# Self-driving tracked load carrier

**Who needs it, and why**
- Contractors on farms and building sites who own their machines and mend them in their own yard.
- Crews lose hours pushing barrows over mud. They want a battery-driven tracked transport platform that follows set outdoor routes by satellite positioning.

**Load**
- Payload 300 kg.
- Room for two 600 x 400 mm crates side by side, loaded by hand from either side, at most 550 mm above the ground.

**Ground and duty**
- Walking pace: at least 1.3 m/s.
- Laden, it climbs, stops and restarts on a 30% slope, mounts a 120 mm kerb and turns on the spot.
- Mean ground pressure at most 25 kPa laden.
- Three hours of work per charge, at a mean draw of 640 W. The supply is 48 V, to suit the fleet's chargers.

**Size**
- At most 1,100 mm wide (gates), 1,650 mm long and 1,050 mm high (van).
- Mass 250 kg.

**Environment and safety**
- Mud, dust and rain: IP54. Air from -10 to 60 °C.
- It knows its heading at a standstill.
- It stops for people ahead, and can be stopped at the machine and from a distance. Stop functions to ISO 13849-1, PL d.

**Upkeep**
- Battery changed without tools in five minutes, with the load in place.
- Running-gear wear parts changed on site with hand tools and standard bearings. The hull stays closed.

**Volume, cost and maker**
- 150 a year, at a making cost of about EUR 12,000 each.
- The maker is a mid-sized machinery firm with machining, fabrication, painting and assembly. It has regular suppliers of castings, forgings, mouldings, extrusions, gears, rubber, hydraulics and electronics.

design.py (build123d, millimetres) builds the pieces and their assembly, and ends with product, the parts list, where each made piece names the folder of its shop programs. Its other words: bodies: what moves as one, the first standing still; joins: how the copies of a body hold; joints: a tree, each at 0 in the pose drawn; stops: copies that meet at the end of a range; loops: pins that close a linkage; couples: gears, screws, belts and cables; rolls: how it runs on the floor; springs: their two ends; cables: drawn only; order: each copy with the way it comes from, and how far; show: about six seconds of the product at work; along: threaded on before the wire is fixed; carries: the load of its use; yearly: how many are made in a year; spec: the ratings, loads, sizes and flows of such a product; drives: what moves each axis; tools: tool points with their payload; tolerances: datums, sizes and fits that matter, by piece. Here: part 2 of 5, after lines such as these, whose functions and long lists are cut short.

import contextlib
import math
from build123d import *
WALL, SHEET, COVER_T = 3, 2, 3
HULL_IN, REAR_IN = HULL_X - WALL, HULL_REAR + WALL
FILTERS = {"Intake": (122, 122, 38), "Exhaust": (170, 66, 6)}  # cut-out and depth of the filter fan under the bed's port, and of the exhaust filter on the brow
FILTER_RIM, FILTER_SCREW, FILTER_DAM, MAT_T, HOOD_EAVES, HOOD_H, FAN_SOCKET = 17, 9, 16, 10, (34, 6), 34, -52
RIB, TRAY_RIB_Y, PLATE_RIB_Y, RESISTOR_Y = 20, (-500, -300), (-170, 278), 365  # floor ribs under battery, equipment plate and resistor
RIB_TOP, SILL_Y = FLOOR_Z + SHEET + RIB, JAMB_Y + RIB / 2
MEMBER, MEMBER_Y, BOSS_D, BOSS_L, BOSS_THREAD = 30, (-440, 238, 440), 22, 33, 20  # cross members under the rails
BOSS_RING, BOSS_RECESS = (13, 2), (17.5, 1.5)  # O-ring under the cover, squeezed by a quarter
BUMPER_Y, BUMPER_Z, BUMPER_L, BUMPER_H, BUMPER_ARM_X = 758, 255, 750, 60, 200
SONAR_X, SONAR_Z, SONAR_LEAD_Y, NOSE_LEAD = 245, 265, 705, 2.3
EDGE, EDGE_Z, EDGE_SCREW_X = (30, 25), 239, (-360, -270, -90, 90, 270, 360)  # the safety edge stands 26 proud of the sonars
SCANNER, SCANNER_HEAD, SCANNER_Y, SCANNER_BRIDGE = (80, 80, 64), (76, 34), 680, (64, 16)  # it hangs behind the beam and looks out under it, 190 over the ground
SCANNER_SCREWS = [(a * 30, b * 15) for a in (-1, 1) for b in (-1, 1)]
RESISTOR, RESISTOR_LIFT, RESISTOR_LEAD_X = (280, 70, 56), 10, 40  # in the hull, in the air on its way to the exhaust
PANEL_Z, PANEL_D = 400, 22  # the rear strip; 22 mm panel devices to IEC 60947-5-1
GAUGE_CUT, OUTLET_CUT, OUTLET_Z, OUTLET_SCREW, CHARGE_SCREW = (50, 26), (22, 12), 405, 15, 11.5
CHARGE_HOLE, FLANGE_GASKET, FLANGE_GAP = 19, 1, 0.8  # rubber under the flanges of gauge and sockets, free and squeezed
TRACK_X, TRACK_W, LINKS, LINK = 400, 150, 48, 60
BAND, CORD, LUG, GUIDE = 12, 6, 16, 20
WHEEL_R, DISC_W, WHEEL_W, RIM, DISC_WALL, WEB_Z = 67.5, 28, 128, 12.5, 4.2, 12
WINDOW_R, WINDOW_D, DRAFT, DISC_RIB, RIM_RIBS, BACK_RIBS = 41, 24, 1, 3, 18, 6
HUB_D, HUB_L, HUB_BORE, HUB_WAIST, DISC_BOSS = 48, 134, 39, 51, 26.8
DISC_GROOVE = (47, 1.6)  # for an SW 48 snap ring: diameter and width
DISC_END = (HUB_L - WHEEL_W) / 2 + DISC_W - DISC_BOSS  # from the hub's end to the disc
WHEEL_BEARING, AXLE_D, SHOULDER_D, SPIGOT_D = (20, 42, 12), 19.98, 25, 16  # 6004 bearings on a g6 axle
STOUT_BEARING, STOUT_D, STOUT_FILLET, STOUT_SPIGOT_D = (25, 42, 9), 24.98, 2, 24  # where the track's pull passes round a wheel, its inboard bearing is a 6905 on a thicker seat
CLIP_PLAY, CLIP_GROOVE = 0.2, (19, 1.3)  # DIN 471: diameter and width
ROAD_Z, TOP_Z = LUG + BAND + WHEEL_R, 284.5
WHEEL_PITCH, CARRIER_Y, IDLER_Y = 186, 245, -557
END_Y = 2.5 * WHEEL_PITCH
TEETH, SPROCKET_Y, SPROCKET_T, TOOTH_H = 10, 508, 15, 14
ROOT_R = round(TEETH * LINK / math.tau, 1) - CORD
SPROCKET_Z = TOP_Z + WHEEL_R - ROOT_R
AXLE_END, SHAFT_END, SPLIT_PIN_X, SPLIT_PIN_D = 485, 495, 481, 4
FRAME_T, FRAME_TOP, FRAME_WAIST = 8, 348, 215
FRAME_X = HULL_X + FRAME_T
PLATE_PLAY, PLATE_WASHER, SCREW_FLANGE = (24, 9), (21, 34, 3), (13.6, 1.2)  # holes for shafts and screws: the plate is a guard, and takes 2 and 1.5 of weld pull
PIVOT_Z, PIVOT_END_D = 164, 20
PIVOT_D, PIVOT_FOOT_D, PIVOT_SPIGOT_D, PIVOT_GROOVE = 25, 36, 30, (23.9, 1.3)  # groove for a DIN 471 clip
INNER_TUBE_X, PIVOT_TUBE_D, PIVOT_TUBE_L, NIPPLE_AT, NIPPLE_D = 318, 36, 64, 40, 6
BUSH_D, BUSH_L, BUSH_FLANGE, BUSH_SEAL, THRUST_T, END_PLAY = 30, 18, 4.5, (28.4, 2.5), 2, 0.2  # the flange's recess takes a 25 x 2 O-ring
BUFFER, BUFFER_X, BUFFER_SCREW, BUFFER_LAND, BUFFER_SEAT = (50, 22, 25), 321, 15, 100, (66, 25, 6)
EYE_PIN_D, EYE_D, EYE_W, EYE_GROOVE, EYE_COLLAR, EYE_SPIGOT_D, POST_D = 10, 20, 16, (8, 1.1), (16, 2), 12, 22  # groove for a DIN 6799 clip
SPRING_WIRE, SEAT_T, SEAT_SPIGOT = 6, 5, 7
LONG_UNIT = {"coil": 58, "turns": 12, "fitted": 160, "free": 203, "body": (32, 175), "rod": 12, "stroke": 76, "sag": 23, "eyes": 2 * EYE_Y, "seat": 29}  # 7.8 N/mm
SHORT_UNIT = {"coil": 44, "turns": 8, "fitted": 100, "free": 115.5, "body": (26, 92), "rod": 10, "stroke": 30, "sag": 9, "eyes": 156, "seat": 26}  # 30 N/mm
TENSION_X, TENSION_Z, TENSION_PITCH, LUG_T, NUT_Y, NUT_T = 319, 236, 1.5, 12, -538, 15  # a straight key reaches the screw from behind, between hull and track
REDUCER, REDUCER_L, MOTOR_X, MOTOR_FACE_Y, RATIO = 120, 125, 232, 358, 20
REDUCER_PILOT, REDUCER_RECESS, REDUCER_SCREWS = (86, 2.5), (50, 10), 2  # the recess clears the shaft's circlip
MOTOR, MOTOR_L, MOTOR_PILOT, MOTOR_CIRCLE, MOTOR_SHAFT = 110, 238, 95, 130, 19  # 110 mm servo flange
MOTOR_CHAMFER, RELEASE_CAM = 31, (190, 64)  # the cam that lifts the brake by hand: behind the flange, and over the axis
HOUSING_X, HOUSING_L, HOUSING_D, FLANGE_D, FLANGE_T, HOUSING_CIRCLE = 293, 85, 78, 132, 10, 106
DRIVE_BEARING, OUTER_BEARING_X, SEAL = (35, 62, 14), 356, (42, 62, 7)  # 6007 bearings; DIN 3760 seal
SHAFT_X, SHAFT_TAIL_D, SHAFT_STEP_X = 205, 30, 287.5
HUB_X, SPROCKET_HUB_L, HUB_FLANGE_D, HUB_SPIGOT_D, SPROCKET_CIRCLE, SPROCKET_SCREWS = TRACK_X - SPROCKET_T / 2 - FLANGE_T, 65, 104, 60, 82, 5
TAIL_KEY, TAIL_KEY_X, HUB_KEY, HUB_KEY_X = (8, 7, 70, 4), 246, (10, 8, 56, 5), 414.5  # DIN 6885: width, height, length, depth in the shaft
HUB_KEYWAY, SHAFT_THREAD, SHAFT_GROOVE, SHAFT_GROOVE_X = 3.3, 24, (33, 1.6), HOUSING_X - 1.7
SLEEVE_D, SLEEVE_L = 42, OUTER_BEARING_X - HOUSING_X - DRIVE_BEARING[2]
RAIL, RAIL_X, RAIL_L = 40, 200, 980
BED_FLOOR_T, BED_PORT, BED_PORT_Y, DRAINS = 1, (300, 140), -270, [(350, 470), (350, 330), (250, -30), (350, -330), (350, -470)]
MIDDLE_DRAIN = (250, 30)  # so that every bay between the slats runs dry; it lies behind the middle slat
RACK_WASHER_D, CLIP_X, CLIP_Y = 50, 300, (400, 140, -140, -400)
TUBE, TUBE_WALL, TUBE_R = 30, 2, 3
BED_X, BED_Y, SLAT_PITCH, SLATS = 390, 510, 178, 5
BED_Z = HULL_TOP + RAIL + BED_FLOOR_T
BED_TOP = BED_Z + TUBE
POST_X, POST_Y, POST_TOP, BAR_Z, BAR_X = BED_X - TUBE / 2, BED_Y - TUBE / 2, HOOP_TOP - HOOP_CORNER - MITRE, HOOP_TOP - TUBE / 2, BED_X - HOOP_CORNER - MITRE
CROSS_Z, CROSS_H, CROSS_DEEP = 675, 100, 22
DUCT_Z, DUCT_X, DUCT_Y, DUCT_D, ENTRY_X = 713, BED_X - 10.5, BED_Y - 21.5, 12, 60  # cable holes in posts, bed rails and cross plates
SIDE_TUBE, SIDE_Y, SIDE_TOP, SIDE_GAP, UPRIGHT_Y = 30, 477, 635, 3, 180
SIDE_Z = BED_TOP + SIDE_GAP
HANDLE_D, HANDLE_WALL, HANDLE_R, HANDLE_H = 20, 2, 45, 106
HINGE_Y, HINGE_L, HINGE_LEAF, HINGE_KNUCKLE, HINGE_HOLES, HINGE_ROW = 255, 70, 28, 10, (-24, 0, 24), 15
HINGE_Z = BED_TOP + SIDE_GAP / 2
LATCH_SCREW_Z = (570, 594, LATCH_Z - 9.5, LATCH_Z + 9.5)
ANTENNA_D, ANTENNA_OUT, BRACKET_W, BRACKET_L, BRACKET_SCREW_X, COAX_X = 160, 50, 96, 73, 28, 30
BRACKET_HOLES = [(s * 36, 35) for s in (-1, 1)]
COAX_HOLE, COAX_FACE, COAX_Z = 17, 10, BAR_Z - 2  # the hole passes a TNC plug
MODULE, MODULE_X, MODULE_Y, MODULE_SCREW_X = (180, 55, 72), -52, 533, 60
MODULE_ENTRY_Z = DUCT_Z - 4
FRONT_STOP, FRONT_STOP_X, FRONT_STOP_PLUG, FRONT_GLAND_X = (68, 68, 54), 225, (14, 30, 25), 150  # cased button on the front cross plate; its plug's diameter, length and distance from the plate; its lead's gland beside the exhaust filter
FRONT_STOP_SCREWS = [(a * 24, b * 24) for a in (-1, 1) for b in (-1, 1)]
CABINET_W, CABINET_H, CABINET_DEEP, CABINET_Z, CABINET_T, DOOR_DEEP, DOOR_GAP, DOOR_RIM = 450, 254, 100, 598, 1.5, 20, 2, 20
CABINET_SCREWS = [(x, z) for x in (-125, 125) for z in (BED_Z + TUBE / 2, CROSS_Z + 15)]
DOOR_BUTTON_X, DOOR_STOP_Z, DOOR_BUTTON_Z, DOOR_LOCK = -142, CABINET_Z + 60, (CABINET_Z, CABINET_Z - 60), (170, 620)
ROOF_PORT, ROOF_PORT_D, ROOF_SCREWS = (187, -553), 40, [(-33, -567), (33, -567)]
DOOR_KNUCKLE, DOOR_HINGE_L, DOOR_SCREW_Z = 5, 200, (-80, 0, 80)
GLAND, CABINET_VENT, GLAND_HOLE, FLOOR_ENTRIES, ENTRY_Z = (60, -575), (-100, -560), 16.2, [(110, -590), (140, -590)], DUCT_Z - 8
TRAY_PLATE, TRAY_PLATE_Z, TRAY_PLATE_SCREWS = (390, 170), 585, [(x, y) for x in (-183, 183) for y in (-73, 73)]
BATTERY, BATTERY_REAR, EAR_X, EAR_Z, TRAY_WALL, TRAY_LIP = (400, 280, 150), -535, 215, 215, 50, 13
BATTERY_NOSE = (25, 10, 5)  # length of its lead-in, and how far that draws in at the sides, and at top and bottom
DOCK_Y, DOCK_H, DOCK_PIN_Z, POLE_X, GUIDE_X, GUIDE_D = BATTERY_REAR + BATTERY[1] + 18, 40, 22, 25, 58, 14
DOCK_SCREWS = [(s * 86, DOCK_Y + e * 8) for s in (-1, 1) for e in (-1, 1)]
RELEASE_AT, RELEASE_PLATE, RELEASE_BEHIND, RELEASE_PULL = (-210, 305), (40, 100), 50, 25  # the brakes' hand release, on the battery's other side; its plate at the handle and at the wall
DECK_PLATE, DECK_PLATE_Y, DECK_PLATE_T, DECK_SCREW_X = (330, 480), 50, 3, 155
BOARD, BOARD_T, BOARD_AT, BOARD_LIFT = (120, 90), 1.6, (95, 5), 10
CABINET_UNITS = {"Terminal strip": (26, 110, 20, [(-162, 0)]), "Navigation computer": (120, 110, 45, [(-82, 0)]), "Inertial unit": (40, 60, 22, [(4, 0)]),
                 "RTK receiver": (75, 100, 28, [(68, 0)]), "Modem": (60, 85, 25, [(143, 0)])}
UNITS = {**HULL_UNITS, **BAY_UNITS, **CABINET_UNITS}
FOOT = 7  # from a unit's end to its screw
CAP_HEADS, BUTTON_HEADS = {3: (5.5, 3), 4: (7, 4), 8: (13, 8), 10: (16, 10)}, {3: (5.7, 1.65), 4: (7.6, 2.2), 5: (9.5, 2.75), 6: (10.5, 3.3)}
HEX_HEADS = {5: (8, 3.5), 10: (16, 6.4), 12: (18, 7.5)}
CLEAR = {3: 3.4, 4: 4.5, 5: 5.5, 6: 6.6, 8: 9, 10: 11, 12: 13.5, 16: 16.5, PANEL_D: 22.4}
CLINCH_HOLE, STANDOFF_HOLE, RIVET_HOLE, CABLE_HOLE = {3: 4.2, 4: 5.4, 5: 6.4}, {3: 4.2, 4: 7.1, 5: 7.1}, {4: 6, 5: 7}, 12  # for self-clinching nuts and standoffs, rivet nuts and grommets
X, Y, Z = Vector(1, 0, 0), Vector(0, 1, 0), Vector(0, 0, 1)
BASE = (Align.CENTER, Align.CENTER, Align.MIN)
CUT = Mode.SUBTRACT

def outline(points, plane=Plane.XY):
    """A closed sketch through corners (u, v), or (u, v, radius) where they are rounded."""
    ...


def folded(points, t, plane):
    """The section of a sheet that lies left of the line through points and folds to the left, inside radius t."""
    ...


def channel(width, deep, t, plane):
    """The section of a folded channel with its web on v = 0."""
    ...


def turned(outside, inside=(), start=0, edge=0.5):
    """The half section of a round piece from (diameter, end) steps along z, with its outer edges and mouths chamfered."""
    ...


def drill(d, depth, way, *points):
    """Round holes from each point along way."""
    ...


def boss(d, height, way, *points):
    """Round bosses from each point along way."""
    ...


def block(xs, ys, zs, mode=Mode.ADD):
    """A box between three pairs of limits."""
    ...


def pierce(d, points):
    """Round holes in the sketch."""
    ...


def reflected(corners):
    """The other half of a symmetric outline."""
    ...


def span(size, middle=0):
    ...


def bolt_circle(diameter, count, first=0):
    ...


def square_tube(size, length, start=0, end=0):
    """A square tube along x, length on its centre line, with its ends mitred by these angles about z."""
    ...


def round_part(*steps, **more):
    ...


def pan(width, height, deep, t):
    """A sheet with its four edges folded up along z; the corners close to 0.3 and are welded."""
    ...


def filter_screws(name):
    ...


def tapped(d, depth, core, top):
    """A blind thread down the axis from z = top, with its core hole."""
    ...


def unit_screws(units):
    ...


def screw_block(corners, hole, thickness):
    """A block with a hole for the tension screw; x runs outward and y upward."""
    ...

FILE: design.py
def make_tension_lug():  # stands on the track frame's rear edge
    foot = FRAME_X - TENSION_X
    return screw_block([(foot, -20), (12, -12, 6), (12, 12, 6), (foot, 12)], CLEAR[10], LUG_T)


def make_wheel_hub():  # each disc is pressed on a knurl, up to the waist, and kept there by a snap ring; bearing seats N7
    seat, width, d, waist = WHEEL_BEARING[1] - 0.03, WHEEL_BEARING[2], HUB_D + 0.08, DISC_END + DISC_BOSS
    groove, groove_w = DISC_GROOVE
    steps = [(d, DISC_END - groove_w), (groove, DISC_END), (d, waist), (HUB_WAIST, HUB_L - waist), (d, HUB_L - DISC_END), (groove, HUB_L - DISC_END + groove_w), (d, HUB_L)]
    return round_part(steps, [(seat, width), (HUB_BORE, HUB_L - width), (seat, HUB_L)])


def make_wheel_disc():
    """Half of a twin wheel: hub, web, ribbed hollow rim, three ringed windows and three ribs, drafted along the axis."""
    k, w, rib, web, top = math.tan(math.radians(DRAFT)), DISC_WALL, DISC_RIB, WEB_Z + DISC_WALL, DISC_W
    bore, hub, rim = HUB_D / 2, HUB_D / 2 + w - 0.5, WHEEL_R - RIM
    section = [(bore + 0.5, 0), (hub - k * WEB_Z, 0), (hub, WEB_Z, 1), (rim + rib, WEB_Z, 1), (rim + rib + k * (top - web), top - rib, 1), (WHEEL_R - w - k * (top - rib), top - rib, 1),
               (WHEEL_R - w, 0), (WHEEL_R, 0), (WHEEL_R - k * top / 1.8, top, 2), (rim, top, 1), (rim - k * (top - web), web, 1), (hub, web, 1), (hub - k * (top - web), DISC_BOSS, 1),
               (bore, DISC_BOSS), (bore, 1)]
    with BuildPart() as part:
        revolve(outline(section, Plane.XZ))
        with BuildSketch(Plane.XY.offset(web - 1)):
            with PolarLocations((hub + rim) / 2 - 0.2, 3, 60):
                Rectangle(rim - hub + 2.6, rib + 0.6)
            with PolarLocations(WINDOW_R, 3):
                Circle(WINDOW_D / 2 + rib)
        extrude(amount=top - web - 2, taper=DRAFT)
        with BuildSketch(Plane.XY.offset(top - rib + 0.5)), PolarLocations(WHEEL_R - RIM / 2 - 0.5, RIM_RIBS, 180 / RIM_RIBS):  # under the tread's whole width
            Rectangle(RIM - rib, rib + 0.6)
        extrude(amount=rib + 0.5 - top, taper=DRAFT)
        with BuildSketch(Plane.XY.offset(WEB_Z + 0.5)), PolarLocations((hub + rim) / 2 + 0.5, BACK_RIBS, 180 / BACK_RIBS):  # behind the web
            Rectangle(rim - hub + 5, rib + 0.1)
        extrude(amount=1 - WEB_Z, taper=DRAFT)
        with Locations((0, 0, WEB_Z)), PolarLocations(WINDOW_R, 3):
            Cone(WINDOW_D / 2 - k * top, WINDOW_D / 2, top, align=BASE, mode=CUT)
    return part.part


# ---------------------------------------------------------------- drive


def make_bearing_housing():  # bearing seats N7
    seat, width, face = DRIVE_BEARING[1] - 0.02, DRIVE_BEARING[2], FRAME_X - HOUSING_X
    with BuildPart() as part:
        revolve(turned([(HOUSING_D - 0.1, face), (FLANGE_D, face + FLANGE_T), (HOUSING_D, HOUSING_L)], [(seat, width), (DRIVE_BEARING[1] - 6, OUTER_BEARING_X - HOUSING_X), (seat, HOUSING_L)]))
        drill(CLEAR[10], FLANGE_T, Z, *[(x, y, face) for x, y in bolt_circle(HOUSING_CIRCLE, 4, 45)])
    return part.part


def make_bearing_sleeve():  # between the inner rings, so that the shaft is pressed in past the balls
    return round_part([(SLEEVE_D, SLEEVE_L)], [(DRIVE_BEARING[0] + 0.2, SLEEVE_L)])


def make_drive_shaft():  # seats for bearings and hub k6, tail h7
    d, width = DRIVE_BEARING[0], DRIVE_BEARING[2]
    steps = [(SHAFT_TAIL_D - 0.01, SHAFT_STEP_X), (d + 0.01, SHAFT_GROOVE_X), (SHAFT_GROOVE[0], SHAFT_GROOVE_X + SHAFT_GROOVE[1]), (d + 0.01, OUTER_BEARING_X + width), (SEAL[0], HUB_X), (d + 0.01, HUB_X + SPROCKET_HUB_L - 1)]
    with BuildPart() as part:
        revolve(turned([(size, x - SHAFT_X) for size, x in steps]))
        for (wide, _, length, deep), x, size in ((TAIL_KEY, TAIL_KEY_X, SHAFT_TAIL_D), (HUB_KEY, HUB_KEY_X, d)):
            with BuildSketch(Plane((size / 2 - deep, 0, x - SHAFT_X), Z, X)):
                SlotOverall(length, wide)
            extrude(amount=deep + 1, mode=CUT)
        tapped(12, SHAFT_THREAD, 10.2, steps[-1][1] - SHAFT_X)
    return part.part


def make_sprocket_hub():
    with BuildPart() as part:
        revolve(turned([(HUB_FLANGE_D, FLANGE_T), (HUB_SPIGOT_D - 0.06, FLANGE_T + SPROCKET_T), (HUB_SPIGOT_D - 6, SPROCKET_HUB_L)], [(DRIVE_BEARING[0], SPROCKET_HUB_L)]))
        block((0, DRIVE_BEARING[0] / 2 + HUB_KEYWAY), span(HUB_KEY[0]), (0, SPROCKET_HUB_L), CUT)
        drill(8, FLANGE_T, Z, *bolt_circle(SPROCKET_CIRCLE, SPROCKET_SCREWS))
    return part.part


def make_sprocket():
    foot = math.sqrt(ROOT_R**2 - 13**2) - 0.5
    with BuildPart() as part:
        with BuildSketch():
            Circle(ROOT_R)
            with PolarLocations(0, TEETH):
                add(outline([(foot, -13), (ROOT_R + TOOTH_H, -6, 4), (ROOT_R + TOOTH_H, 6, 4), (foot, 13)]))
            pierce(HUB_SPIGOT_D, [(0, 0)])
            pierce(CLEAR[8], bolt_circle(SPROCKET_CIRCLE, SPROCKET_SCREWS))
            pierce(24, bolt_circle(124, SPROCKET_SCREWS, 180 / SPROCKET_SCREWS))
        extrude(amount=SPROCKET_T)
    return part.part


def make_end_washer():
    with BuildPart() as part:
        with BuildSketch():
            Circle(24)
            pierce(CLEAR[12], [(0, 0)])
        extrude(amount=FRAME_T)
    return part.part


# ---------------------------------------------------------------- rack


def rail_section():
    """A 40 x 40 profile with four 8 mm T-slots."""
    a = RAIL / 2
    quarter = [(a, 1.5 - a), (a, -4.1), (a - 4, -4.1), (a - 4, -9.5), (a - 7.5, -9.5), (7.5, -4.5), (7.5, 4.5), (a - 7.5, 9.5), (a - 4, 9.5), (a - 4, 4.1), (a, 4.1), (a, a - 1.5)]
    return [(u * c - v * s, u * s + v * c) for c, s in ((1, 0), (0, 1), (-1, 0), (0, -1)) for u, v in quarter], [(0, 0, 8), *((u * 15, v * 15, 6) for u in (-1, 1) for v in (-1, 1))]


def make_bed_support():
    skin, cores = rail_section()
    with BuildPart() as part:
        with BuildSketch(Plane.YZ):
            add(outline(skin))
            for u, v, d in cores:
                pierce(d, [(u, v)])
        extrude(amount=RAIL_L / 2, both=True)
        drill(CLEAR[8], RAIL, -Z, *[(y, 0, RAIL / 2) for y in MEMBER_Y])
    return part.part


def make_bed_floor():
    with BuildPart() as part:
        with BuildSketch():
            RectangleRounded(2 * (BED_X - TUBE_R), 2 * (BED_Y - TUBE_R), 2)
            pierce(CLEAR[8], [(s * RAIL_X, y) for s in (-1, 1) for y in MEMBER_Y])
            pierce(10, [(s * x, y) for s in (-1, 1) for x, y in (*DRAINS, MIDDLE_DRAIN)])
            pierce(DUCT_D, [(s * DUCT_X, e * DUCT_Y) for s in (-1, 1) for e in (-1, 1)])
            with Locations((0, BED_PORT_Y)):
                RectangleRounded(*BED_PORT, 2, mode=CUT)
        extrude(amount=BED_FLOOR_T)
    return part.part


def make_rack_washer():  # spreads the screw's pull over the thin floor
    with BuildPart() as part:
        with BuildSketch():
            Circle(RACK_WASHER_D / 2)
            pierce(CLEAR[8], [(0, 0)])
        extrude(amount=WALL)
    return part.part


def hinge_holes(y, z):
    return [(s * HINGE_Y + step, y, z) for s in (-1, 1) for step in HINGE_HOLES]


def make_bed_side_rail():
    with BuildPart() as part:
        add(square_tube(TUBE, 2 * POST_Y, -45, 45))
        drill(RIVET_HOLE[5], TUBE_WALL, -Y, *hinge_holes(TUBE / 2, HINGE_Z - HINGE_ROW - BED_Z - TUBE / 2))
        drill(DUCT_D, TUBE, -Z, *[(s * DUCT_Y, DUCT_X - POST_X, TUBE / 2) for s in (-1, 1)])
    return part.part


def make_bed_end_rail():
    with BuildPart() as part:
        add(square_tube(TUBE, 2 * POST_X, -45, 45))
        drill(RIVET_HOLE[5], TUBE, -Y, *[(x, TUBE / 2, 0) for x, _ in CABINET_SCREWS[::2]])
    return part.part


def make_bed_slat():
    return square_tube(TUBE, 2 * (BED_X - TUBE))


def make_hoop_post():
    middle = (BED_TOP + POST_TOP) / 2
    with BuildPart() as part:
        add(square_tube(TUBE, POST_TOP - BED_TOP, 0, 22.5))
        drill(RIVET_HOLE[4], TUBE_WALL, -Y, *[(z - middle, TUBE / 2, 0) for z in LATCH_SCREW_Z])
        drill(CABLE_HOLE, TUBE_WALL, Y, (DUCT_Z - middle, -TUBE / 2, 0))
        drill(4, TUBE_WALL, Y, *[(z - middle, -TUBE / 2, 0) for z in LATCH_SCREW_Z[:2]])
    return part.part


def make_hoop_corner():
    return square_tube(TUBE, math.hypot(POST_X - BAR_X, BAR_Z - POST_TOP), -22.5, 22.5)


def make_hoop_bar():
    with BuildPart() as part:
        add(square_tube(TUBE, 2 * BAR_X, -22.5, 22.5))
        drill(RIVET_HOLE[5], TUBE, -Z, *[(s * BRACKET_SCREW_X, -2, TUBE / 2) for s in (-1, 1)])
        drill(CABLE_HOLE, TUBE_WALL, -Z, (0, -2, TUBE / 2))
    return part.part


def cross_plate():
    with BuildPart() as part:
        extrude(channel(CROSS_H, CROSS_DEEP, SHEET, Plane.YZ), BED_X - TUBE, both=True)
    return part.part


def make_front_cross_plate():
    with BuildPart() as part:
        add(cross_plate())
        with BuildSketch(), Locations((0, 7)):
            with GridLocations(148, 0, 3, 1):
                SlotOverall(42, 22, rotation=90)
            with GridLocations(210, 45, 2, 2):
                Circle(4)
            with GridLocations(35, 45, 2, 2):
                Circle(4)
            with GridLocations(364, 0, 2, 1):
                Circle(3)
        extrude(amount=SHEET, mode=CUT)
        drill(CABLE_HOLE, SHEET, Z, (-ENTRY_X, MODULE_ENTRY_Z - CROSS_Z, 0))
        drill(CLEAR[4], SHEET, Z, *[(FRONT_STOP_X + x, y, 0) for x, y in FRONT_STOP_SCREWS])
    return part.part


def make_rear_cross_plate():
    with BuildPart() as part:
        add(cross_plate())
        drill(CLINCH_HOLE[5], SHEET, Z, *[(x, z - CROSS_Z, 0) for x, z in CABINET_SCREWS[1::2]])
        drill(CABLE_HOLE, SHEET, Z, (ENTRY_X, ENTRY_Z - CROSS_Z, 0))
    return part.part


def shelf(width, ys, root, tip):
    """A shelf on z = 0, along ys, with a cheek folded up each side that tapers from root to tip."""
    with BuildPart() as part:
        extrude(channel(width, root, SHEET, Plane.XZ.offset(-ys[0])), ys[1] - ys[0], dir=Y)
        extrude(outline([(ys[0], root), (ys[1], tip), (ys[1], root)], Plane.YZ), width, both=True, mode=CUT)
    return part.part


def make_antenna_bracket():
    """The corners between back and cheeks close to 0.3 and are welded."""
    t = SHEET
    with BuildPart() as part:
        add(shelf(BRACKET_W, (2 * t, BRACKET_L), TUBE, 11))  # the cheeks' tips are 11 high, for the brake's die
        extrude(folded([(0, TUBE), (0, 0), (3 * t, 0)], t, Plane.YZ), BRACKET_W / 2 - 2 * t, both=True)
        block(span(BRACKET_W - 2 * t - 0.6), (0, t), (2 * t + 2, TUBE))
        for s in (-1, 1):
            block((s * BRACKET_W / 2, s * (BRACKET_W / 2 - t)), (t + 0.3, 2 * t), (2 * t + 2, TUBE))
        drill(CLEAR[5], SHEET, Y, *[(s * BRACKET_SCREW_X, 0, TUBE / 2 + 2) for s in (-1, 1)])
        drill(CABLE_HOLE, SHEET, Y, (0, 0, TUBE / 2 + 2))
        drill(CLEAR[16], SHEET, Z, (0, ANTENNA_OUT, 0))
        drill(COAX_HOLE, SHEET, Z, (-COAX_X, ANTENNA_OUT, 0))
        drill(CLEAR[6], SHEET, Z, *BRACKET_HOLES)
    return part.part


def make_module_shelf():
    with BuildPart() as part:
        add(shelf(MODULE[0] + 15, (1, 60), 45, 11))
        block(span(MODULE[0] + 3), (-18, 1), (0, SHEET))
        drill(CLEAR[4], SHEET, Z, *[(s * MODULE_SCREW_X, MODULE_Y - BED_Y, 0) for s in (-1, 1)])
        drill(CABLE_HOLE, SHEET, Z, (ENTRY_X + MODULE_X, MODULE_Y - BED_Y, 0))
    return part.part


def make_side_top_rail():
    return square_tube(SIDE_TUBE, 2 * SIDE_Y - SIDE_TUBE, -45, 45)


def make_side_bottom_rail():
    with BuildPart() as part:
        add(make_side_top_rail())
        drill(RIVET_HOLE[5], TUBE_WALL, -Z, *hinge_holes(SIDE_Z + SIDE_TUBE / 2 - HINGE_Z - HINGE_ROW, SIDE_TUBE / 2))
        drill(5, TUBE_WALL, Z, *hinge_holes(SIDE_Z + SIDE_TUBE / 2 - HINGE_Z - HINGE_ROW, -SIDE_TUBE / 2))
    return part.part


def make_side_stile():
    return square_tube(SIDE_TUBE, SIDE_TOP - SIDE_Z - SIDE_TUBE, -45, 45)


def make_side_upright():
    with BuildPart() as part:
        add(square_tube(SIDE_TUBE, SIDE_TOP - SIDE_Z - 2 * SIDE_TUBE))
        drill(8, SIDE_TUBE, -Y, (0, SIDE_TUBE / 2, 0))
    return part.part


def make_latch_keeper():  # bridges the latch's bolt, so that the side is held both ways
    half = [(5.5, 8, 1), (5.5, 0), (11, 0), (11, 12, 3)]
    with BuildPart() as part:
        extrude(outline(half + reflected(half)), WALL, dir=Z)
    return part.part


def make_side_handle():
    with BuildPart() as part:
        with BuildLine(Plane.YZ) as path:
            FilletPolyline((-UPRIGHT_Y, 0), (-UPRIGHT_Y, HANDLE_H), (UPRIGHT_Y, HANDLE_H), (UPRIGHT_Y, 0), radius=HANDLE_R)
        with BuildSketch(), Locations((0, -UPRIGHT_Y)):
            Circle(HANDLE_D / 2)
            Circle(HANDLE_D / 2 - HANDLE_WALL, mode=CUT)
        sweep(path=path.line)
    return part.part


# ---------------------------------------------------------------- cabinet


def make_cabinet_body():
    """The back lies on z = 0 and the door's side is up; y is upward on the robot."""
    t, roof = CABINET_T, CABINET_H / 2
    with BuildPart() as part:
        add(pan(CABINET_W, CABINET_H, CABINET_DEEP, t))
        drill(6.5, t, Z, *[(x, z - CABINET_Z, 0) for x, z in CABINET_SCREWS])
        drill(CABLE_HOLE, t, Z, (-ENTRY_X, ENTRY_Z - CABINET_Z, 0))
        drill(STANDOFF_HOLE[4], t, Z, *[(x, y + TRAY_PLATE_Z - CABINET_Z, 0) for x, y in TRAY_PLATE_SCREWS])
        drill(ROOF_PORT_D, t, -Y, (ROOF_PORT[0], roof, -BED_Y - ROOF_PORT[1]))
        drill(CLINCH_HOLE[3], t, -Y, *[(x, roof, -BED_Y - y) for x, y in ROOF_SCREWS])
        drill(GLAND_HOLE, t, Y, *[(x, -roof, -BED_Y - y) for x, y in (GLAND, CABINET_VENT)])
        drill(CABLE_HOLE, t, Y, *[(x, -roof, -BED_Y - y) for x, y in FLOOR_ENTRIES])
        drill(CLINCH_HOLE[3], t, X, *[(-CABINET_W / 2, z, CABINET_DEEP - 8) for z in DOOR_SCREW_Z])
    return part.part


def cabinet_rim(inset, width, thickness):
    with BuildPart() as part:
        with BuildSketch():
            Rectangle(CABINET_W - 2 * inset, CABINET_H - 2 * inset)
            RectangleRounded(CABINET_W - 2 * width, CABINET_H - 2 * width, 5, mode=CUT)
        extrude(amount=thickness)
    return part.part


def make_cabinet_frame():  # one in the body and one in the door, as lands for the gasket
    return cabinet_rim(CABINET_T, DOOR_RIM, CABINET_T)


def make_door_gasket():  # 3 mm soft EPDM sponge, which the door's frame squeezes to 2
    return cabinet_rim(6, 12, 3)

def make_cabinet_door():
    """Its face lies on z = 0, and x runs to the robot's left."""
    with BuildPart() as part:
        add(pan(CABINET_W, CABINET_H, DOOR_DEEP, CABINET_T))
        drill(CLEAR[PANEL_D], CABINET_T, Z, *[(-x, z - CABINET_Z, 0) for x, z in (DOOR_LOCK, *((DOOR_BUTTON_X, z) for z in (DOOR_STOP_Z, *DOOR_BUTTON_Z)))])
    return part.part


def make_cabinet_plate():
    with BuildPart() as part:
        with BuildSketch():
            RectangleRounded(*TRAY_PLATE, 6)
            pierce(5, TRAY_PLATE_SCREWS)
            pierce(CLINCH_HOLE[4], unit_screws(CABINET_UNITS))
        extrude(amount=DECK_PLATE_T)
    return part.part


# ---------------------------------------------------------------- the track


def track_runs():
    """For each wheel that bends the track: (y, z, radius), the angle where it meets the wheel, its wrap, and the straight after it."""
    wheels = [(-END_Y, ROAD_Z, WHEEL_R), (END_Y, ROAD_Z, WHEEL_R), (SPROCKET_Y, SPROCKET_Z, ROOT_R), (IDLER_Y, TOP_Z, WHEEL_R)]
    leaves = []
    for (y0, z0, r0), (y1, z1, r1) in zip(wheels, wheels[1:] + wheels[:1]):
        apart = math.hypot(y1 - y0, z1 - z0)
        leaves.append((math.atan2(z1 - z0, y1 - y0) - math.acos((r0 - r1) / apart), math.sqrt(apart**2 - (r0 - r1) ** 2)))
    return [(wheel, leaves[k - 1][0], (leaves[k][0] - leaves[k - 1][0]) % math.tau, leaves[k][1]) for k, wheel in enumerate(wheels)]


RUNS = track_runs()
RUN_LENGTHS = [(wheel[2] + CORD) * wrap + straight for wheel, _, wrap, straight in RUNS]
FIRST_HOLE = sum(RUN_LENGTHS[:2]) + LINK / 2
TOOTH_ANGLE = RUNS[2][1] + math.pi / TEETH


def on_track(s, height):
    """The point s along the track's cords, at a height over its running face."""
    s %= sum(RUN_LENGTHS)
    for ((y, z, r), angle, wrap, _), length in zip(RUNS, RUN_LENGTHS):
        if s <= length + 1e-9:
            arc = min(s, (r + CORD) * wrap)
            angle += arc / (r + CORD)
            return y + (r + height) * math.cos(angle) - (s - arc) * math.sin(angle), z + (r + height) * math.sin(angle) + (s - arc) * math.cos(angle)
        s -= length


def track_loop(height):
    with BuildSketch(Plane.YZ) as sketch:
        with BuildLine():
            s = 0
            for (_, _, _, straight), length in zip(RUNS, RUN_LENGTHS):
                arc = length - straight
                ThreePointArc(on_track(s, height), on_track(s + arc / 2, height), on_track(s + arc, height))
                Line(on_track(s + arc, height), on_track(s + length, height))
                s += length
        make_face()
    return sketch.sketch


def track_ribs(link, rows):
    """One rib on every link, through rows of (x, sweep, foot's width, top's width, foot's height, top's height)."""
    starts = [FIRST_HOLE + (k + link) * sum(RUN_LENGTHS) / LINKS for k in range(LINKS)]
    section = lambda s, x, sweep, foot, top, low, high: Wire.make_polygon([(x, *on_track(s + sweep + u, v)) for u, v in ((-foot / 2, low), (foot / 2, low), (top / 2, high), (-top / 2, high))])
    return [Solid.make_loft([section(s, *row) for row in rows], ruled=True) for s in starts]


def make_track():
    """Steel-cored rubber track: chevron lugs that point forward on the top run, two rows of guide teeth, and a hole for the sprocket in each link."""
    root, tip = BAND - 4, BAND + LUG
    half = [(11, 0, 24, 18, root, BAND + 3), (14, 0, 26, 14, root, tip - 2), (23, 2, 26, 12, root, tip), (64, 38, 22, 9, root, tip - 1), (TRACK_W / 2 - 0.5, 47, 18, 7, root, BAND + 7)]
    with BuildPart() as part:
        extrude(track_loop(BAND), TRACK_W / 2, both=True)
        extrude(track_loop(0), TRACK_W / 2, both=True, mode=CUT)
        guides = [rib for s in (-1, 1) for rib in track_ribs(0.5, [(s * 13, 0, 24, 12, 3, -GUIDE), (s * 33, 0, 24, 12, 3, 6 - GUIDE)])]
        add(track_ribs(0.5, reflected(half) + half) + guides, clean=False)
        add(track_ribs(0, [(x, 0, 30, 32, -3, BAND + 2) for x in (-10.5, 10.5)]), clean=False, mode=CUT)
    return part.part


# ---------------------------------------------------------------- bought parts
# Fasteners, bearings, seals, drives, battery and electrics inside the hull


def ring(bore, outside, width):
    return round_part([(outside, width)], [(bore, width)], edge=0)


def hex_part(flats, height, bore=0):
    with BuildPart() as part:
        with BuildSketch():
            RegularPolygon(flats / 2, 6, major_radius=False)
            if bore:
                Circle(bore / 2, mode=CUT)
        extrude(amount=height)
    return part.part


def make_cap_screw(d, length):
    head, height = CAP_HEADS[d]
    with BuildPart() as part:
        revolve(turned([(d, 0), (head, height)], start=-length, edge=0))
        with BuildSketch(Plane.XY.offset(height)):
            RegularPolygon(0.4 * d, 6, major_radius=False)
        extrude(amount=-0.55 * d, mode=CUT)
    return part.part


def make_button_screw(d, length):
    head, height = BUTTON_HEADS[d]
    with BuildPart() as part:
        revolve(outline([(0, -length), (d / 2, -length), (d / 2, 0), (head / 2, 0), (head / 2, 0.15 * height), (0.4 * head, 0.65 * height), (0.22 * head, height), (0, height)], Plane.XZ))
        with BuildSketch(Plane.XY.offset(height)):
            RegularPolygon(0.3 * d, 6, major_radius=False)
        extrude(amount=-0.6 * height, mode=CUT)
    return part.part


def make_hex_bolt(d, length):
    with BuildPart() as part:
        add(hex_part(*HEX_HEADS[d]))
        boss(d, length, -Z, (0, 0, 0))
    return part.part


def make_tension_lock_nut():
    with BuildPart() as part:
        add(hex_part(16, 8.4, 10))
        add(round_part([(15, 11.4)], [(10, 11.4)], start=8.4, edge=0))
    return part.part


def make_thumb_screw():
    return round_part([(5, 0), (10, 4), (18, 12)], start=-8)


def make_grease_nipple():
    with BuildPart() as part:
        add(hex_part(7, 3))
        revolve(turned([(NIPPLE_D + 0.04, 0), (4.5, 6), (6.5, 10)], start=-3))
    return part.part


def make_gland_nut():
    return hex_part(22, 5, 16)


def make_panel_nut():
    return hex_part(25, 3.5, PANEL_D)


def make_aerial_nut():
    return hex_part(13, 4, 8)


def make_sealing_washer():
    return ring(5.3, 10, 1)


def o_ring(bore, cord):
    with BuildPart() as part:
        Torus((bore + cord) / 2, cord / 2)
    return part.part


def make_boss_ring():
    return o_ring(*BOSS_RING)


def make_pivot_seal():
    return o_ring(PIVOT_D, 2)


def make_clamp_washer():
    return ring(10.5, 20, 2)


def make_pivot_washer():
    return ring(PIVOT_D, 35, THRUST_T)


def make_plate_washer():
    return ring(*PLATE_WASHER)


def make_plate_screw():
    with BuildPart() as part:
        add(make_button_screw(6, 12))
        boss(*SCREW_FLANGE, Z, (0, 0, 0))
    return part.part


def clinch_nut(d, outside, height):
    return round_part([(CLINCH_HOLE[d], 0), (outside, height)], [(d, height)], start=-0.9, edge=0)


def make_clinch_nut_m3():
    return clinch_nut(3, 6.3, 1.5)


def make_clinch_nut_m4():
    return clinch_nut(4, 7.9, 2)


def make_clinch_nut_m5():
    return clinch_nut(5, 8.7, 2)


def rivet_nut(d):
    """As set: flush with z = 0, and upset behind the tube's wall."""
    return round_part([(RIVET_HOLE[d], -TUBE_WALL - 1), (RIVET_HOLE[d] + 2, -TUBE_WALL), (RIVET_HOLE[d], 0)], [(d, 0)], start=-d - 4, edge=0)


def make_rivet_nut_m4():
    return rivet_nut(4)


def make_rivet_nut_m5():
    return rivet_nut(5)


def make_board_standoff():
    return ring(3, STANDOFF_HOLE[3], BOARD_LIFT)


def make_cover_standoff():
    return ring(5, STANDOFF_HOLE[5], WALL + SHEET)


def make_cabinet_standoff():
    return ring(4, STANDOFF_HOLE[4], 10)


def circlip(groove, outside, lug, thickness):
    """As fitted; lug is the standard's size a."""
    with BuildPart() as part:
        with BuildSketch():
            Circle(outside / 2)
            with Locations((0, (groove + lug) / 2 - 0.5)):
                RectangleRounded(10, lug + 1, 1.5)
            Circle(groove / 2, mode=CUT)
            with Locations((0, outside / 2)):
                Rectangle(2, outside, mode=CUT)
            pierce(1.8, [(s * 3, (groove + lug) / 2 - 0.2) for s in (-1, 1)])
        extrude(amount=thickness)
    return part.part


def make_wheel_circlip():
    return circlip(CLIP_GROOVE[0], 24, 4, 1.2)


def make_pivot_circlip():
    return circlip(PIVOT_GROOVE[0], 29.9, 4.4, 1.2)


def make_shaft_circlip():
    return circlip(SHAFT_GROOVE[0], 40, 5.6, 1.5)


def make_disc_ring():
    with BuildPart() as part:
        add(ring(DISC_GROOVE[0], 51.6, 1.5))
        block((0, HUB_D), span(4), (0, 1.5), CUT)
    return part.part


def make_eye_clip():
    with BuildPart() as part:
        add(ring(8, 16, 1))
        block((0, 8), span(6.5), (0, 1), CUT)
    return part.part


def make_split_pin():
    """As fitted, with its legs spread."""
    r = PIVOT_END_D / 2 + 0.3
    with BuildPart() as part:
        boss(SPLIT_PIN_D - 0.3, 2 * r + 3, Z, (0, 0, -r - 1.5))
        with BuildSketch(Plane.XZ):
            with Locations((0, r + 3.6)):
                Circle(3.7)
                Circle(1.9, mode=CUT)
            add(outline([(-8, -r - 1), (-3, -r - 2.4), (0, -r - 1.2), (3, -r - 2.4), (8, -r - 1), (8, -r + 0.8), (3, -r - 0.5), (-3, -r - 0.5), (-8, -r + 0.8)]))
        extrude(amount=1.5, both=True)
    return part.part


def make_wheel_bearing_inner():
    return ring(WHEEL_BEARING[0], 27, WHEEL_BEARING[2])


def make_wheel_bearing_outer():
    return ring(27.4, *WHEEL_BEARING[1:])


def make_stout_bearing_inner():
    return ring(STOUT_BEARING[0], 30.4, STOUT_BEARING[2])


def make_stout_bearing_outer():
    return ring(30.8, *STOUT_BEARING[1:])


def make_drive_bearing_inner():
    return ring(DRIVE_BEARING[0], 44, DRIVE_BEARING[2])


def make_drive_bearing_outer():
    return ring(44.4, *DRIVE_BEARING[1:])


def make_shaft_seal():
    bore, outside, width = (SEAL[0] / 2, SEAL[1] / 2, SEAL[2])
    with BuildPart() as part:
        revolve(outline([(outside, 0), (outside, width), (bore, width), (bore, width - 1), (bore + 1.5, 4), (bore, 2), (bore + 3, 1), (bore + 3, width - 2), (outside - 2, width - 2), (outside - 2, 0)], Plane.XZ))
    return part.part


def key(width, height, length, _):
    with BuildPart() as part:
        with BuildSketch():
            SlotOverall(length, width)
        extrude(amount=height)
    return part.part


def make_reducer_key():
    return key(*TAIL_KEY)


def make_sprocket_key():
    return key(*HUB_KEY)


def make_bump_stop():
    """It hangs under z = 0, by the two tapped bosses of its bonded steel plate."""
    with BuildPart() as part:
        with BuildSketch():
            RectangleRounded(*BUFFER[:2], 3)
        extrude(amount=-BUFFER[2])
        drill(6, 8, -Z, (-BUFFER_SCREW, 0, 0), (BUFFER_SCREW, 0, 0))
    return part.part


def damper_eye():
    boss(EYE_D, EYE_W, X, (-EYE_W / 2, 0, 0))
    drill(EYE_PIN_D, EYE_W, X, (-EYE_W / 2, 0, 0))


def damper_body(unit):
    """Its eye is at z = 0, and it is threaded for the collar."""
    d, length = unit["body"]
    with BuildPart() as part:
        revolve(turned([(12, 15), (d, length)], start=7))
        damper_eye()
        drill(unit["rod"] + 0.1, 10, -Z, (0, 0, length))
        drill(d - 5.9, unit["stroke"] + 10, -Z, (0, 0, length - 10))
    return part.part


def damper_rod(unit):
    """With the coil's fixed seat; its piston stands off the rebound stop by the sag."""
    (d, length), seat = unit["body"], unit["seat"]
    piston = unit["eyes"] - length + 10 + unit["sag"]
    with BuildPart() as part:
        revolve(turned([(12, seat - SEAT_T), (unit["coil"], seat), (unit["coil"] - 2 * SPRING_WIRE - 1, seat + SEAT_SPIGOT), (unit["rod"], piston), (d - 6, piston + 10)], start=7))
        damper_eye()
    return part.part


def damper_collar(unit):
    """The coil's other seat: it passes over the eye, and is screwed up the body to set the preload."""
    return round_part([(unit["coil"], SEAT_T), (unit["coil"] - 2 * SPRING_WIRE - 1, SEAT_T + SEAT_SPIGOT)], [(unit["body"][0], SEAT_T + SEAT_SPIGOT)])


def make_damper_body():
    return damper_body(LONG_UNIT)


def make_damper_rod():
    return damper_rod(LONG_UNIT)


def make_damper_collar():
    return damper_collar(LONG_UNIT)


def make_arm_damper_body():
    return damper_body(SHORT_UNIT)


def make_arm_damper_rod():
    return damper_rod(SHORT_UNIT)


def make_arm_damper_collar():
    return damper_collar(SHORT_UNIT)


def make_side_buffer():
    with BuildPart() as part:
        Cone(5, 6, SIDE_GAP, align=(Align.CENTER, Align.CENTER, Align.MAX))
    return part.part


def make_reducer_housing():
    """Its mounting face is z = 0, and the motor lies toward -y."""
    axis, face = MOTOR_X - HULL_IN, MOTOR_FACE_Y - SPROCKET_Y
    with BuildPart() as part:
        with BuildSketch():
            RectangleRounded(REDUCER, REDUCER, 12)
        extrude(amount=-REDUCER_L)
        boss(104, -face - REDUCER / 2, Y, (0, face, axis))
        with BuildSketch(Plane((0, face, axis), X, Y)):
            RectangleRounded(MOTOR, MOTOR, 8)
        extrude(amount=20)
        revolve(turned([REDUCER_PILOT], start=-1))
        drill(HOUSING_D, REDUCER_PILOT[1] + 5, Z, (0, 0, -5))
        drill(*REDUCER_RECESS, -Z, (0, 0, 0))
        drill(43, REDUCER_L - 10, -Z, (0, 0, 0))
        drill(45.2, REDUCER_L - 22.3, -Z, (0, 0, -12.3))
        drill(10, 20, -Z, *bolt_circle(HOUSING_CIRCLE, 4, 45))
        drill(6, 12, -Z, *bolt_circle(HOUSING_CIRCLE, REDUCER_SCREWS))
        drill(MOTOR_PILOT, 6, Y, (0, face, axis))
        drill(28, -face, Y, (0, face, axis))
        drill(32.2, 102.4, Y, (0, face + 7.8, axis))
        drill(8, 16, Y, *[(x, face, axis + z) for x, z in bolt_circle(MOTOR_CIRCLE, 4, 45)])
    return part.part


def make_reducer_output():
    top = SHAFT_STEP_X - 3 - HULL_IN
    with BuildPart() as part:
        revolve(turned([(45, top)], [(SHAFT_TAIL_D, top)], start=10.2 - REDUCER_L))
        block((0, SHAFT_TAIL_D / 2 + HUB_KEYWAY), span(TAIL_KEY[0]), (-REDUCER_L, top), CUT)
    return part.part


def make_reducer_input():
    with BuildPart() as part:
        revolve(turned([(32, 110), (27, SPROCKET_Y - MOTOR_FACE_Y - 23.5)], start=8))
        drill(MOTOR_SHAFT, 34, Z, (0, 0, 8))
        block((0, MOTOR_SHAFT / 2 + 2.8), span(6), (8, 42), CUT)
    return part.part


def make_motor():
    """Its flange's face is z = 0; the sockets for power, brake and encoder, and the stop for the release cable, point along +y."""
    with BuildPart() as part:
        with BuildSketch():
            RectangleRounded(MOTOR, MOTOR, 8)
            pierce(CLEAR[8], bolt_circle(MOTOR_CIRCLE, 4, 45))
        extrude(amount=-12)
        with BuildSketch(Plane.XY.offset(-12)) as body:
            Rectangle(MOTOR, MOTOR)
            chamfer(body.vertices(), MOTOR_CHAMFER)
        extrude(amount=-176)
        boss(90, MOTOR_L, -Z, (0, 0, 0))
        boss(MOTOR_PILOT - 0.04, 5, Z, (0, 0, 0))
        for d, z in ((26, -120), (16, -165), (20, -215)):
            boss(d, 70, Y, (0, 0, z))
        block(span(36), (0, RELEASE_CAM[1]), span(16, -RELEASE_CAM[0]))
        drill(MOTOR_SHAFT + 0.1, 200, -Z, (0, 0, 5))
        drill(51, 80.4, -Z, (0, 0, -39.8))
    return part.part


def make_motor_shaft():
    with BuildPart() as part:
        revolve(turned([(MOTOR_SHAFT, -120), (50, -40), (MOTOR_SHAFT, 40)], start=-194.8))
        block((0, MOTOR_SHAFT / 2 + 2.5), span(6), (12, 37))
    return part.part


def footed(name):
    """The case of a bought unit, with a foot for one screw at each end."""
    width, length, height, _ = UNITS[name]
    with BuildPart() as part:
        with BuildSketch():
            RectangleRounded(width, length, 3)
        extrude(amount=height)
        with BuildSketch():
            RectangleRounded(min(width, 60), length + 4 * FOOT, 4)
            pierce(CLEAR[4], [(0, s * (length / 2 + FOOT)) for s in (-1, 1)])
        extrude(amount=3)
    return part.part


TERMINALS = {"Servo drive": {"+": (-32, -55), "-": (-8, -55), "CAN": (28, -55), "link": (28, -25), "resistor": (0, 5), "motor": (0, 50), "encoder": (30, 25), "STO": (-30, 25), "speed": (-30, 0)},
             "Safety relay": {"board": (22, -44), "radio": (0, -44), "mirror": (-22, -44), "rear": (-11, -18), "cabinet": (11, -18), "left STO": (-22, 8), "right STO": (22, 8), "left edge": (-22, 44), "right edge": (22, 44),
                              "scanner": (0, 44), "release": (0, 8), "left speed": (-22, 26), "right speed": (22, 26), "front": (0, 26)},
             "Fuse block": {"outlet": (-8.5, 24), "charge": (8.5, 24), "gauge": (-8.5, 0), "converter": (8.5, 0), "switched": (-8.5, -24), "feed": (8.5, -24)}, "Charge diode": {"in": (0, 14), "out": (0, -14)},
             "Main contactor": {"in": (0, -15), "out": (0, 15), "coil": (22, -8), "mirror": (22, 8)}, "Outlet fuse": {"in": (0, 15), "out": (0, -15)},
             "Main fuse": {"in": (0, -26), "aux": (0, 0), "out": (0, 26)}, "Negative bar": {"in": (0, -42), "small": (0, -14), "left": (0, 14), "right": (0, 42)},
             "Converter": {"+": (-24, -20), "-": (-24, 5), "enable": (18, -20), "out": (18, 20)}, "Radio receiver": {"data": (8, -18), "relays": (10, 18), "aerial": (-10, 18)},
             "Terminal strip": {"hull": (0, -42), "lower": (0, -20), "upper": (0, 2), "stop": (0, 24), "computer": (0, 44)},
             "Navigation computer": {"hull": (-30, 20), "module": (45, -40), "RTK": (45, 15), "IMU": (30, 40), "modem": (45, -12)},
             "Inertial unit": {"data": (0, 15)}, "RTK receiver": {"front": (20, -35), "rear": (-20, 35), "data": (0, 0)}, "Modem": {"data": (0, -10), "aerial": (15, 28)}}
TERMINAL_H = 8


def with_terminals(name, fins=0):
    width, length, height, _ = UNITS[name]
    with BuildPart() as part:
        add(footed(name))
        for s in (-1, 1):
            for k in range(fins):
                block((s * width / 2, s * (width / 2 - 5)), span(length), (6 + 6 * k, 9 + 6 * k), CUT)
        boss(13, TERMINAL_H, Z, *[(x, y, height) for x, y in TERMINALS[name].values()])
    return part.part


def make_servo_drive():
    return with_terminals("Servo drive", 5)


def make_safety_relay():
    return with_terminals("Safety relay")


def make_fuse_block():
    return with_terminals("Fuse block")


def make_charge_diode():
    return with_terminals("Charge diode", 2)


def make_outlet_fuse():
    return with_terminals("Outlet fuse")


def make_braking_resistor():
    """Two elements in a slotted guard, clear of a strap that lies on z = 0; its leads leave toward -y."""
    length, wide, high = RESISTOR
    middle = RESISTOR_LIFT + high / 2
    with BuildPart() as part:
        block(span(length), span(wide), span(high, middle))
        block(span(2 * DECK_SCREW_X + 16), span(RIB), (0, WALL))
        for s in (-1, 1):
            block((s * length / 2, s * (length / 2 - 10)), span(RIB), (0, RESISTOR_LIFT))
        with Locations((0, 0, RESISTOR_LIFT + high - 2)), GridLocations(20, 0, 13, 1):
            Box(8, wide - 20, 4, mode=CUT)
        drill(CLEAR[5], WALL, Z, *[(s * DECK_SCREW_X, 0, 0) for s in (-1, 1)])
        boss(14, 4, -Y, *[(s * RESISTOR_LEAD_X, -wide / 2, middle) for s in (-1, 1)])
    return part.part


def make_safety_scanner():
    """It hangs under z = 0 by four tapped holes; its lead leaves toward -y."""
    width, length, height = SCANNER
    with BuildPart() as part:
        with BuildSketch():
            RectangleRounded(width, length, 8)
        extrude(amount=-height)
        drill(5, 10, -Z, *SCANNER_SCREWS)
        boss(12, 4, -Y, (0, -length / 2, -MEMBER / 2))
    return part.part


def make_safety_scanner_window():
    (d, height), top = SCANNER_HEAD, -SCANNER[2]
    with BuildPart() as part:
        revolve(outline([(0, top), (d / 2, top), (d / 2 - 6, top - height, 3), (0, top - height)], Plane.XZ))
    return part.part


def make_brake_release():
    """A 22 mm panel device; two cables and the lead of its switch leave at the back."""
    with BuildPart() as part:
        add(panel_device([(14, 0), (14, 4), (9, 6), (9, 14), (0, 14)], RELEASE_BEHIND))
        drill(8.1, 14 + RELEASE_BEHIND - 5, -Z, (0, 0, 14))
    return part.part


def make_brake_release_handle():
    """Pushed home; its bar stands upright beside the battery."""
    with BuildPart() as part:
        revolve(turned([(8, 14.1), (12, 42)], start=6 - RELEASE_BEHIND))
        with BuildSketch(Plane.XY.offset(38)):
            SlotOverall(64, 14, rotation=90)
        extrude(amount=12)
    return part.part


def make_safety_edge():
    """A hollow rubber nose on a tapped rail; it lies on z = 0 and runs along x."""
    deep, high = EDGE
    with BuildPart() as part:
        extrude(outline([(-high / 2, 0), (high / 2, 0), (high / 2, deep, 12), (-high / 2, deep, 12)], Plane.YZ), BUMPER_L / 2, both=True)
        drill(5, 8, Z, *[(x, 0, 0) for x in EDGE_SCREW_X])
        drill(18, 2, Z, *[(s * SONAR_X, -1, 0) for s in (-1, 1)])
    return part.part


def filter_base(name):
    """Its flange lies on z = 0. The mat lies on a cross inside a dam, and a post takes the hood's screw."""
    width, length, deep = FILTERS[name]
    ledge = FILTER_DAM - MAT_T
    with BuildPart() as part:
        with BuildSketch():
            RectangleRounded(width + 2 * FILTER_RIM, length + 2 * FILTER_RIM, 8)
            pierce(CLEAR[4], filter_screws(name))
        extrude(amount=3)
        for more, radius, low, high, mode in ((-2, 6, -deep, 0, Mode.ADD), (2, 8, 3, FILTER_DAM, Mode.ADD), (-2, 6, ledge, FILTER_DAM, CUT), (-8, 28, -deep, ledge, CUT)):
            with BuildSketch(Plane.XY.offset(low)):
                RectangleRounded(width + more, length + more, radius)
            extrude(amount=high - low, mode=mode)
        block(span(width - 4), span(6), (0, ledge))
        block(span(6), span(length - 4), (0, ledge))
        boss(12, HOOD_H - 2, Z, (0, 0, 0))
        drill(5, 9, -Z, (0, 0, HOOD_H - 2))
    return part.part


def filter_mat(name):
    width, length, _ = FILTERS[name]
    with BuildPart() as part:
        with BuildSketch(Plane.XY.offset(FILTER_DAM - MAT_T)):
            RectangleRounded(width - 2, length - 2, 6)
            pierce(12, [(0, 0)])
        extrude(amount=MAT_T)
    return part.part


def filter_hood(name):
    """The air passes under its eaves; its hub and two ribs keep the mat down."""
    width, length = (size + 2 * eaves for size, eaves in zip(FILTERS[name], HOOD_EAVES))
    with BuildPart() as part:
        for less, high, mode in ((0, HOOD_H, Mode.ADD), (4, HOOD_H - 2, CUT)):
            with BuildSketch(Plane.XY.offset(FILTER_DAM - 4)):
                RectangleRounded(width - less, length - less, 10 - less / 2)
            extrude(amount=high - FILTER_DAM + 4, mode=mode)
        boss(18, HOOD_H - FILTER_DAM, Z, (0, 0, FILTER_DAM))
        for s in (-1, 1):
            block(span(width - 2), span(2, s * length / 4), (FILTER_DAM, HOOD_H))
        drill(12.4, HOOD_H - 2, Z, (0, 0, 0))
        drill(CLEAR[5], HOOD_H, Z, (0, 0, 0))
    return part.part


def filter_gasket(name):
    width, length, _ = FILTERS[name]
    with BuildPart() as part:
        with BuildSketch():
            RectangleRounded(width + 2 * FILTER_RIM - 1, length + 2 * FILTER_RIM - 1, 8)
            RectangleRounded(width + 8, length + 8, 4, mode=CUT)
            pierce(4, filter_screws(name))
        extrude(amount=FLANGE_GASKET)
    return part.part


def make_filter_fan():
    with BuildPart() as part:
        add(filter_base("Intake"))
        boss(8, 7, -Z, (FAN_SOCKET, FAN_SOCKET, -FILTERS["Intake"][2]))
    return part.part


def make_fan_plug():
    with BuildPart() as part:
        revolve(turned([(8, -6), (11, 5)], start=-11))
        drill(8, 5, Z, (0, 0, 0))
    return part.part


def make_exhaust_filter():
    return filter_base("Exhaust")


def make_intake_mat():
    return filter_mat("Intake")


def make_exhaust_mat():
    return filter_mat("Exhaust")


def make_intake_hood():
    return filter_hood("Intake")


def make_exhaust_hood():
    return filter_hood("Exhaust")


def make_intake_gasket():
    return filter_gasket("Intake")


def make_exhaust_gasket():
    return filter_gasket("Exhaust")


def make_main_contactor():
    return with_terminals("Main contactor")


def make_main_fuse():
    return with_terminals("Main fuse")


def make_negative_bar():
    return with_terminals("Negative bar")


def make_converter():
    return with_terminals("Converter", 4)


def make_radio_receiver():
    return with_terminals("Radio receiver")


def make_navigation_computer():
    return with_terminals("Navigation computer", 6)


def make_terminal_strip():
    return with_terminals("Terminal strip")


def make_rtk_receiver():
    return with_terminals("RTK receiver")


def make_modem():
    return with_terminals("Modem")


def make_inertial_unit():
    return with_terminals("Inertial unit")


def make_battery():
    """A cased pack on a wider foot. Its rear face is y = 0, with a handle, two ears and the isolating switch; its nose is tapered, and its contacts lie deep in it."""
    (width, length, height), (nose, aside, under), foot = BATTERY, BATTERY_NOSE, TRAY_WALL - 2 * SHEET - 1
    with BuildPart() as part:
        extrude(outline([(0, 0), (length - nose, 0), (length, under), (length, foot - under), (length - nose, foot), (0, foot)], Plane.YZ), width / 2, both=True)
        for s in (-1, 1):
            extrude(outline([(s * width / 2, length - nose), (s * width / 2, length), (s * (width / 2 - aside), length)]), foot, dir=Z, mode=CUT)
            for z, up in ((0, 1), (foot, -1)):
                extrude(outline([(s * width / 2, z), (s * width / 2, z + up * 2), (s * (width / 2 - 2), z)], Plane.XZ), length, dir=Y, mode=CUT)
        half = [(width / 2 - TRAY_LIP + 1, under), (width / 2 - TRAY_LIP + 1, height, 4)]
        extrude(outline(half + reflected(half), Plane.XZ), length, dir=Y)
        ear = EAR_Z - RIB_TOP - SHEET
        block(span(2 * EAR_X + 16), (-3, 0), span(24, ear))
        drill(6.5, 3, -Y, *[(s * EAR_X, 0, ear) for s in (-1, 1)])
        block(span(140), (-22, 0), span(14, 50))
        block(span(116), (-14, 0), span(14, 50), CUT)
        block(span(44, -120), (-8, 0), span(24, 122))
        for x, d, deep in ((GUIDE_X, GUIDE_D + 0.6, 38), (POLE_X, 8, 20)):
            with Locations(*[Plane((s * x, length, DOCK_PIN_Z), z_dir=Y).location for s in (-1, 1)]):
                CounterSinkHole(d / 2, d / 2 + 2, deep, 60)
    return part.part


def make_battery_socket():
    """Two tapered pins centre the pack and carry its nose before the two floating contact pins meet it."""
    with BuildPart() as part:
        block(span(2 * GUIDE_X + 30), span(34), (0, DOCK_H))
        block(span(2 * DOCK_SCREWS[-1][0] + 16), span(32), (0, 4))
        drill(CLEAR[5], 4, Z, *[(x, y - DOCK_Y, 0) for x, y in DOCK_SCREWS])
        for x, d, length, taper, tip in ((GUIDE_X, GUIDE_D, 24, 12, 6), (POLE_X, 8, 15, 3, 5)):
            boss(d, length, -Y, *[(s * x, -17, DOCK_PIN_Z) for s in (-1, 1)])
            with Locations(*[Plane((s * x, -17 - length, DOCK_PIN_Z), z_dir=-Y).location for s in (-1, 1)]):
                Cone(d / 2, tip / 2, taper, align=BASE)
        boss(15, TERMINAL_H, Z, *[(s * POLE_X, 6, DOCK_H) for s in (-1, 1)])
    return part.part


def panel_device(head, behind=38):
    """A 22 mm panel device: its head (radius, height) over z = 0, its threaded neck and contacts below."""
    with BuildPart() as part:
        revolve(outline([(0, -behind), (9.5, -behind), (9.5, -14), (PANEL_D / 2, -14), (PANEL_D / 2, 0), *head], Plane.XZ))
    return part.part


def make_stop_button():
    return panel_device([(13, 0), (13, 5), (10, 6), (10, 11), (16, 12, 1), (16, 21, 3), (11, 22), (10, 21), (0, 21)])


def make_front_stop_case():
    """Its back lies on z = 0, with four tapped holes; its plug points along -y."""
    (width, height, deep), (d, length, lift) = FRONT_STOP, FRONT_STOP_PLUG
    with BuildPart() as part:
        with BuildSketch():
            RectangleRounded(width, height, 6)
        extrude(amount=deep)
        drill(4, 9, Z, *[(x, y, 0) for x, y in FRONT_STOP_SCREWS])
        boss(d, length, -Y, (0, -height / 2, lift))
    return part.part


def make_front_stop_button():
    deep = FRONT_STOP[2]
    return round_part([(20, deep + 10), (38, deep + 22)], start=deep)


def make_metal_button():
    return panel_device([(12.7, 0), (12.7, 1.5), (11, 3), (9.2, 3), (9, 2.2), (8.6, 3), (0, 3.4)])


def make_capped_socket():
    with BuildPart() as part:
        add(panel_device([(14, 0), (14, 4), (10.5, 4), (10.5, 12), (12.5, 12), (12.5, 24, 2), (4, 24), (4, 28), (0, 28)], 22))
        with BuildSketch(Plane.XY.offset(25)), Locations((0, -12)):
            SlotOverall(28, 11, rotation=90)
            SlotOverall(24, 7, rotation=90, mode=CUT)
        extrude(amount=2)
    return part.part


def make_ultrasonic_sensor():
    return panel_device([(13.5, 0), (13.5, 3), (12, 4), (0, 4)], 26)


def make_radio_aerial():
    return round_part([(8, 0), (14, 3), (10, 16)], start=-12)


def make_charge_gauge():
    width, height, grip = GAUGE_CUT[0] - 0.3, GAUGE_CUT[1] - 0.3, WALL + FLANGE_GAP
    with BuildPart() as part:
        with BuildSketch():
            RectangleRounded(width + 6, height + 5, 2)
        extrude(amount=4)
        block(span(width - 4), span(height - 4), (3.5, 4), CUT)
        block(span(width), span(height), (-20, 0))
        for s in (-1, 1):
            block((s * (width / 2 - 1.2), s * (width / 2 - 3)), span(height), (-20, -1), CUT)
            extrude(outline([(s * width / 2, -grip), (s * (width / 2 + 0.65), -grip), (s * width / 2, -grip - 6)], Plane.XZ), 5, both=True)
    return part.part


def make_power_outlet():
    """The flanged socket, with its dust cap hanging open below it."""
    with BuildPart() as part:
        with BuildSketch():
            with Locations((0, 0), (0, -24)):
                RectangleRounded(38, 19, 6)
            with Locations((0, -12)):
                Rectangle(12, 8)
            pierce(CLEAR[3], [(s * OUTLET_SCREW, 0) for s in (-1, 1)])
        extrude(amount=3)
        with BuildSketch():
            RectangleRounded(OUTLET_CUT[0] - 0.4, OUTLET_CUT[1] - 0.4, 2)
        extrude(amount=-18)
        block(span(19), span(9), (-8, 3), CUT)
        block(span(19), span(9, -24), (3, 6))
    return part.part
